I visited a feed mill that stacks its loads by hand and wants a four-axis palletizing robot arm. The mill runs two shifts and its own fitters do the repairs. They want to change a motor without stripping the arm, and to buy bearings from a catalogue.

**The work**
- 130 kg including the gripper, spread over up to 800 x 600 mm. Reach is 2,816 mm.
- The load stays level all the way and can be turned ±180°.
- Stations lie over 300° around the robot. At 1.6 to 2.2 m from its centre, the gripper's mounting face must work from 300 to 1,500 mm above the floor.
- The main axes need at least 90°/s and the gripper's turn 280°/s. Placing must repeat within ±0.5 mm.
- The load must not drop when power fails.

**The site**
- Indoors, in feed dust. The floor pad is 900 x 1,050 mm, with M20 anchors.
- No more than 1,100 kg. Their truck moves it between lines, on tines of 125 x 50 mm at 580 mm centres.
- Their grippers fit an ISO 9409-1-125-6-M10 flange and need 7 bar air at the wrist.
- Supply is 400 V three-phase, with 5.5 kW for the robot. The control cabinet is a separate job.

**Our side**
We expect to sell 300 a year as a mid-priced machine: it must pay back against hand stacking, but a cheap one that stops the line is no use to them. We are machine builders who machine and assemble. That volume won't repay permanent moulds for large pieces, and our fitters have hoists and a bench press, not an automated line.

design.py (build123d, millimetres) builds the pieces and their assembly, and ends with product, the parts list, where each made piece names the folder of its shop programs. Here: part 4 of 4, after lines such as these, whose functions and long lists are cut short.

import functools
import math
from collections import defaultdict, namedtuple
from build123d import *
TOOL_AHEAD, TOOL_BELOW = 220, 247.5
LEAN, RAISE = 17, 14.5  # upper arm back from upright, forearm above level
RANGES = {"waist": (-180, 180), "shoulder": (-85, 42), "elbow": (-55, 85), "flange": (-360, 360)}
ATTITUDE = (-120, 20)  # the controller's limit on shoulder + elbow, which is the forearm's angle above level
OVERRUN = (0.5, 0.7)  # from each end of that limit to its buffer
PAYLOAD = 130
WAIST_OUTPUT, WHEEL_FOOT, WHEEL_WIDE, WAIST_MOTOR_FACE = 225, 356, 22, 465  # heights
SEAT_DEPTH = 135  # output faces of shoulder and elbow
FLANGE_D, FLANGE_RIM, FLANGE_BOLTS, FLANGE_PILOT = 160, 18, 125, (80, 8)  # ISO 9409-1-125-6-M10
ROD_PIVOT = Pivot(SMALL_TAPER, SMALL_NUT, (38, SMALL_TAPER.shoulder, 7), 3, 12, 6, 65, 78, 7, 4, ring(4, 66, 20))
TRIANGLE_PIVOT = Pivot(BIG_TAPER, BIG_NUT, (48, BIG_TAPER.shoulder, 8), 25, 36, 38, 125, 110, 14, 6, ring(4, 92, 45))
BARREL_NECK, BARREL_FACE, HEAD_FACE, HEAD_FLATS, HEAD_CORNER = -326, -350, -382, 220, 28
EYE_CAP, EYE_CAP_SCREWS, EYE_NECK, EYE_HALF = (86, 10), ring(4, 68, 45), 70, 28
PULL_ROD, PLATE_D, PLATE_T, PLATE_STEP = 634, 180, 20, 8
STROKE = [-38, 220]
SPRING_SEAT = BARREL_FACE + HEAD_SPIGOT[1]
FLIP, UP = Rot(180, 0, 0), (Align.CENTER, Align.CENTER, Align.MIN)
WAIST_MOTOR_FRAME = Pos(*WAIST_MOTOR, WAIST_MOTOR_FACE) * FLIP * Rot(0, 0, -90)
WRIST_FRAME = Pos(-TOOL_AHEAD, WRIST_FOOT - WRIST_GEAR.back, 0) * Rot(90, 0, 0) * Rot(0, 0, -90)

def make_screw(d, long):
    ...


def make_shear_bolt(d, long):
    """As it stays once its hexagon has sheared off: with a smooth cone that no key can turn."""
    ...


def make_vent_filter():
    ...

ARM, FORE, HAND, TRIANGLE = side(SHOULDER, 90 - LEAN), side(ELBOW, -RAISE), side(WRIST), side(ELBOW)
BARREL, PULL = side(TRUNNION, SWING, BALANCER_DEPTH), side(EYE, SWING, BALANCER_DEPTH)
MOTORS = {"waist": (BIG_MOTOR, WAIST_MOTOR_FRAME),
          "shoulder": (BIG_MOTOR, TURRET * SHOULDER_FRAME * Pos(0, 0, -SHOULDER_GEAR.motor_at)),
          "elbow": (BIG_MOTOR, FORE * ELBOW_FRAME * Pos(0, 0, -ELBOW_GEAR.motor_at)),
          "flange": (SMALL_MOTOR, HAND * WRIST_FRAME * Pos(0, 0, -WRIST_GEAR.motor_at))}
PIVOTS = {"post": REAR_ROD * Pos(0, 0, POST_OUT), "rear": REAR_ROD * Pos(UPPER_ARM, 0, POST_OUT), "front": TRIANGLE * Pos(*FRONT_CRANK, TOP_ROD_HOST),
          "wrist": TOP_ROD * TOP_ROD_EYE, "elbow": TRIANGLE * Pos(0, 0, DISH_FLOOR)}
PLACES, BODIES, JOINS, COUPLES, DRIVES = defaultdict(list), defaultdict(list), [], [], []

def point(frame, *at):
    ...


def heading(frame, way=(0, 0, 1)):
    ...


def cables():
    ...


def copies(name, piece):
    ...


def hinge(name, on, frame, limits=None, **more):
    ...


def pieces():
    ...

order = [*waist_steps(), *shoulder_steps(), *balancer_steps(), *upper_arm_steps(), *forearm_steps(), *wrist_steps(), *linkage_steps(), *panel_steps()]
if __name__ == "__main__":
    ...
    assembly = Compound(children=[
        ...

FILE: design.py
        *copies("Screw M20x50", make_screw(20, 50)),  # Screw M20x50
        *copies("Shear bolt M12x40", make_shear_bolt(12, 40)),  # Shear bolt M12x40
        *copies("Shear bolt M6x12", make_shear_bolt(6, 12)),  # Shear bolt M6x12
        *copies("Vent filter", make_vent_filter()),  # Vent filter
        *copies("Painted screw M12x55", make_screw(12, 55)),  # Painted screw M12x55
        *copies("Painted screw M16x55", make_screw(16, 55)),  # Painted screw M16x55
        *copies("Zinc screw M6x16", make_screw(6, 16)),  # Zinc screw M6x16
    ])
    waist, shoulder, elbow = Pos(0, 0, WAIST_OUTPUT), ARM * Pos(0, 0, SEAT_DEPTH) * FLIP, FORE * Pos(0, 0, SEAT_DEPTH) * FLIP
    leaning = {"shoulder": ATTITUDE[1] - RANGES["elbow"][1] - LEAN}  # where the elbow has its whole range
    swing = [round(RAISE - ATTITUDE[1] - OVERRUN[1], 1), round(RAISE - ATTITUDE[0] + OVERRUN[0], 1)]  # of the top rod, from buffer to buffer
    product = {
        "name": "Four-axis palletizing robot, 130 kg",
        "yearly": 300,
        "pieces": pieces(),
        "bodies": {"base": BODIES["base"], **BODIES},
        # Seals, bushes and dowels are drawn at their fitted size; their press is in the bought part's oversize
        "joins": JOINS,
        "joints": [
            hinge("waist", "base", waist, True),
            hinge("shoulder", "turret", shoulder, True, after={"elbow": -20}),
            hinge("elbow", "upper arm", elbow, True, after=leaning),
            hinge("wrist", "forearm", HAND * FLIP),
            hinge("flange", "wrist", HAND * WRIST_FRAME, True),
            hinge("triangle", "upper arm", PIVOTS["elbow"] * Pos(0, 0, TRIANGLE_PIVOT.face / 2)),
            hinge("rear rod", "turret", PIVOTS["post"] * Pos(0, 0, ROD_PIVOT.face / 2)),
            hinge("top rod", "triangle", PIVOTS["front"] * Pos(0, 0, ROD_PIVOT.face / 2), range=swing, after=leaning),  # it turns by shoulder + elbow
            hinge("barrel", "turret", BARREL),
            {"name": "pull rod", "type": "slide", "on": "barrel", "moves": "pull rod", "at": point(BARREL, HEAD_FACE, 0, 0), "axis": heading(BARREL, (-1, 0, 0)), "range": STROKE},
            hinge("centre wheel", "turret", Pos(0, 0, WHEEL_FOOT + WHEEL_WIDE)),
            hinge("waist rotor", "turret", WAIST_MOTOR_FRAME * FLIP),
            hinge("shoulder rotor", "turret", MOTORS["shoulder"][1] * FLIP),
            hinge("elbow rotor", "forearm", MOTORS["elbow"][1] * FLIP),
            hinge("flange rotor", "wrist", MOTORS["flange"][1])],
        "stops": [{"joint": "top rod", "at": swing[0], "between": ["Rod buffer-1", "Stop block-1"]}, {"joint": "top rod", "at": swing[1], "between": ["Rod buffer-2", "Upper arm-1"]}],
        "loops": [{"between": between, "at": point(frame, 0, 0, 0), "axis": heading(frame)} for between, frame in (
            (["rear rod", "triangle"], PIVOTS["rear"] * Pos(0, 0, ROD_PIVOT.face / 2)), (["top rod", "wrist"], PIVOTS["wrist"] * Pos(0, 0, ROD_PIVOT.face / 2)), (["pull rod", "upper arm"], PULL))],
        "couples": COUPLES,
        # At full reach, weight and payload ask 6.5 kN m of the shoulder; the balancer leaves 3.85 kN m at most to its drive
        "drives": DRIVES,
        "tools": [{"on": "Tool flange-1", "at": point(HAND, -TOOL_AHEAD, -TOOL_BELOW, 0), "payload_kg": PAYLOAD}],
        "springs": [{"copy": name, "from": ["barrel", point(BARREL, SPRING_SEAT, 0, 0)], "to": ["pull rod", point(PULL, EYE_NECK + PULL_ROD, 0, 0)]} for name in ("Outer spring-1", "Inner spring-1")],
        # Motor rails: a drive for each axis, 400 V; waist, shoulder and elbow 12 A rated and 30 A peak in 4 x 2.5 mm2, flange 5.4 A and 14 A in 4 x 1 mm2; power socket, power cable, power plug.
        # Brake rail: 24 V, 1 A for each brake, from the cabinet's brake outputs; signal socket, brake lead, and a pair within each power cable.
        # Encoder rail: 5 V, 0.15 A for each encoder, and its data pair, from its drive; signal socket, encoder cable, encoder plug.
        # Backup rail: 3.6 V, 0.1 mA for each encoder, from the cell through the battery board's fuse, diode and resistors; it joins the encoder cables at the signal socket.
        # Earth: from the power socket to the M8 screw, and in each power cable to its motor.
        # Each bundle is wrapped up to the bore of its clips and grommets, which grip it; the wrapping isn't drawn
        "cables": cables(),
        "order": order,
        "show": [{"move": {"waist": -30, "shoulder": -55, "elbow": 0, "flange": -90}, "seconds": 1.1}, {"move": {"shoulder": -18, "elbow": 6}, "seconds": 0.8},
                 {"move": {"waist": 90, "flange": 180}, "seconds": 1.8}, {"move": {"shoulder": -72, "elbow": 48}, "seconds": 0.9},
                 {"move": {"shoulder": -20, "elbow": 10}, "seconds": 0.8}, {"move": {"waist": 0, "shoulder": 0, "elbow": 0, "flange": 0}, "seconds": 1.3}],
        "stands": False,  # it is bolted to the floor, and works in a fenced cell
        "mounted": ["Base-1"],
        "spec": {"grams": 970000, "volts": 400, "watts": 5500, "mates": [["Tool flange-1", f"PCD {FLANGE_BOLTS}"]]},
    }
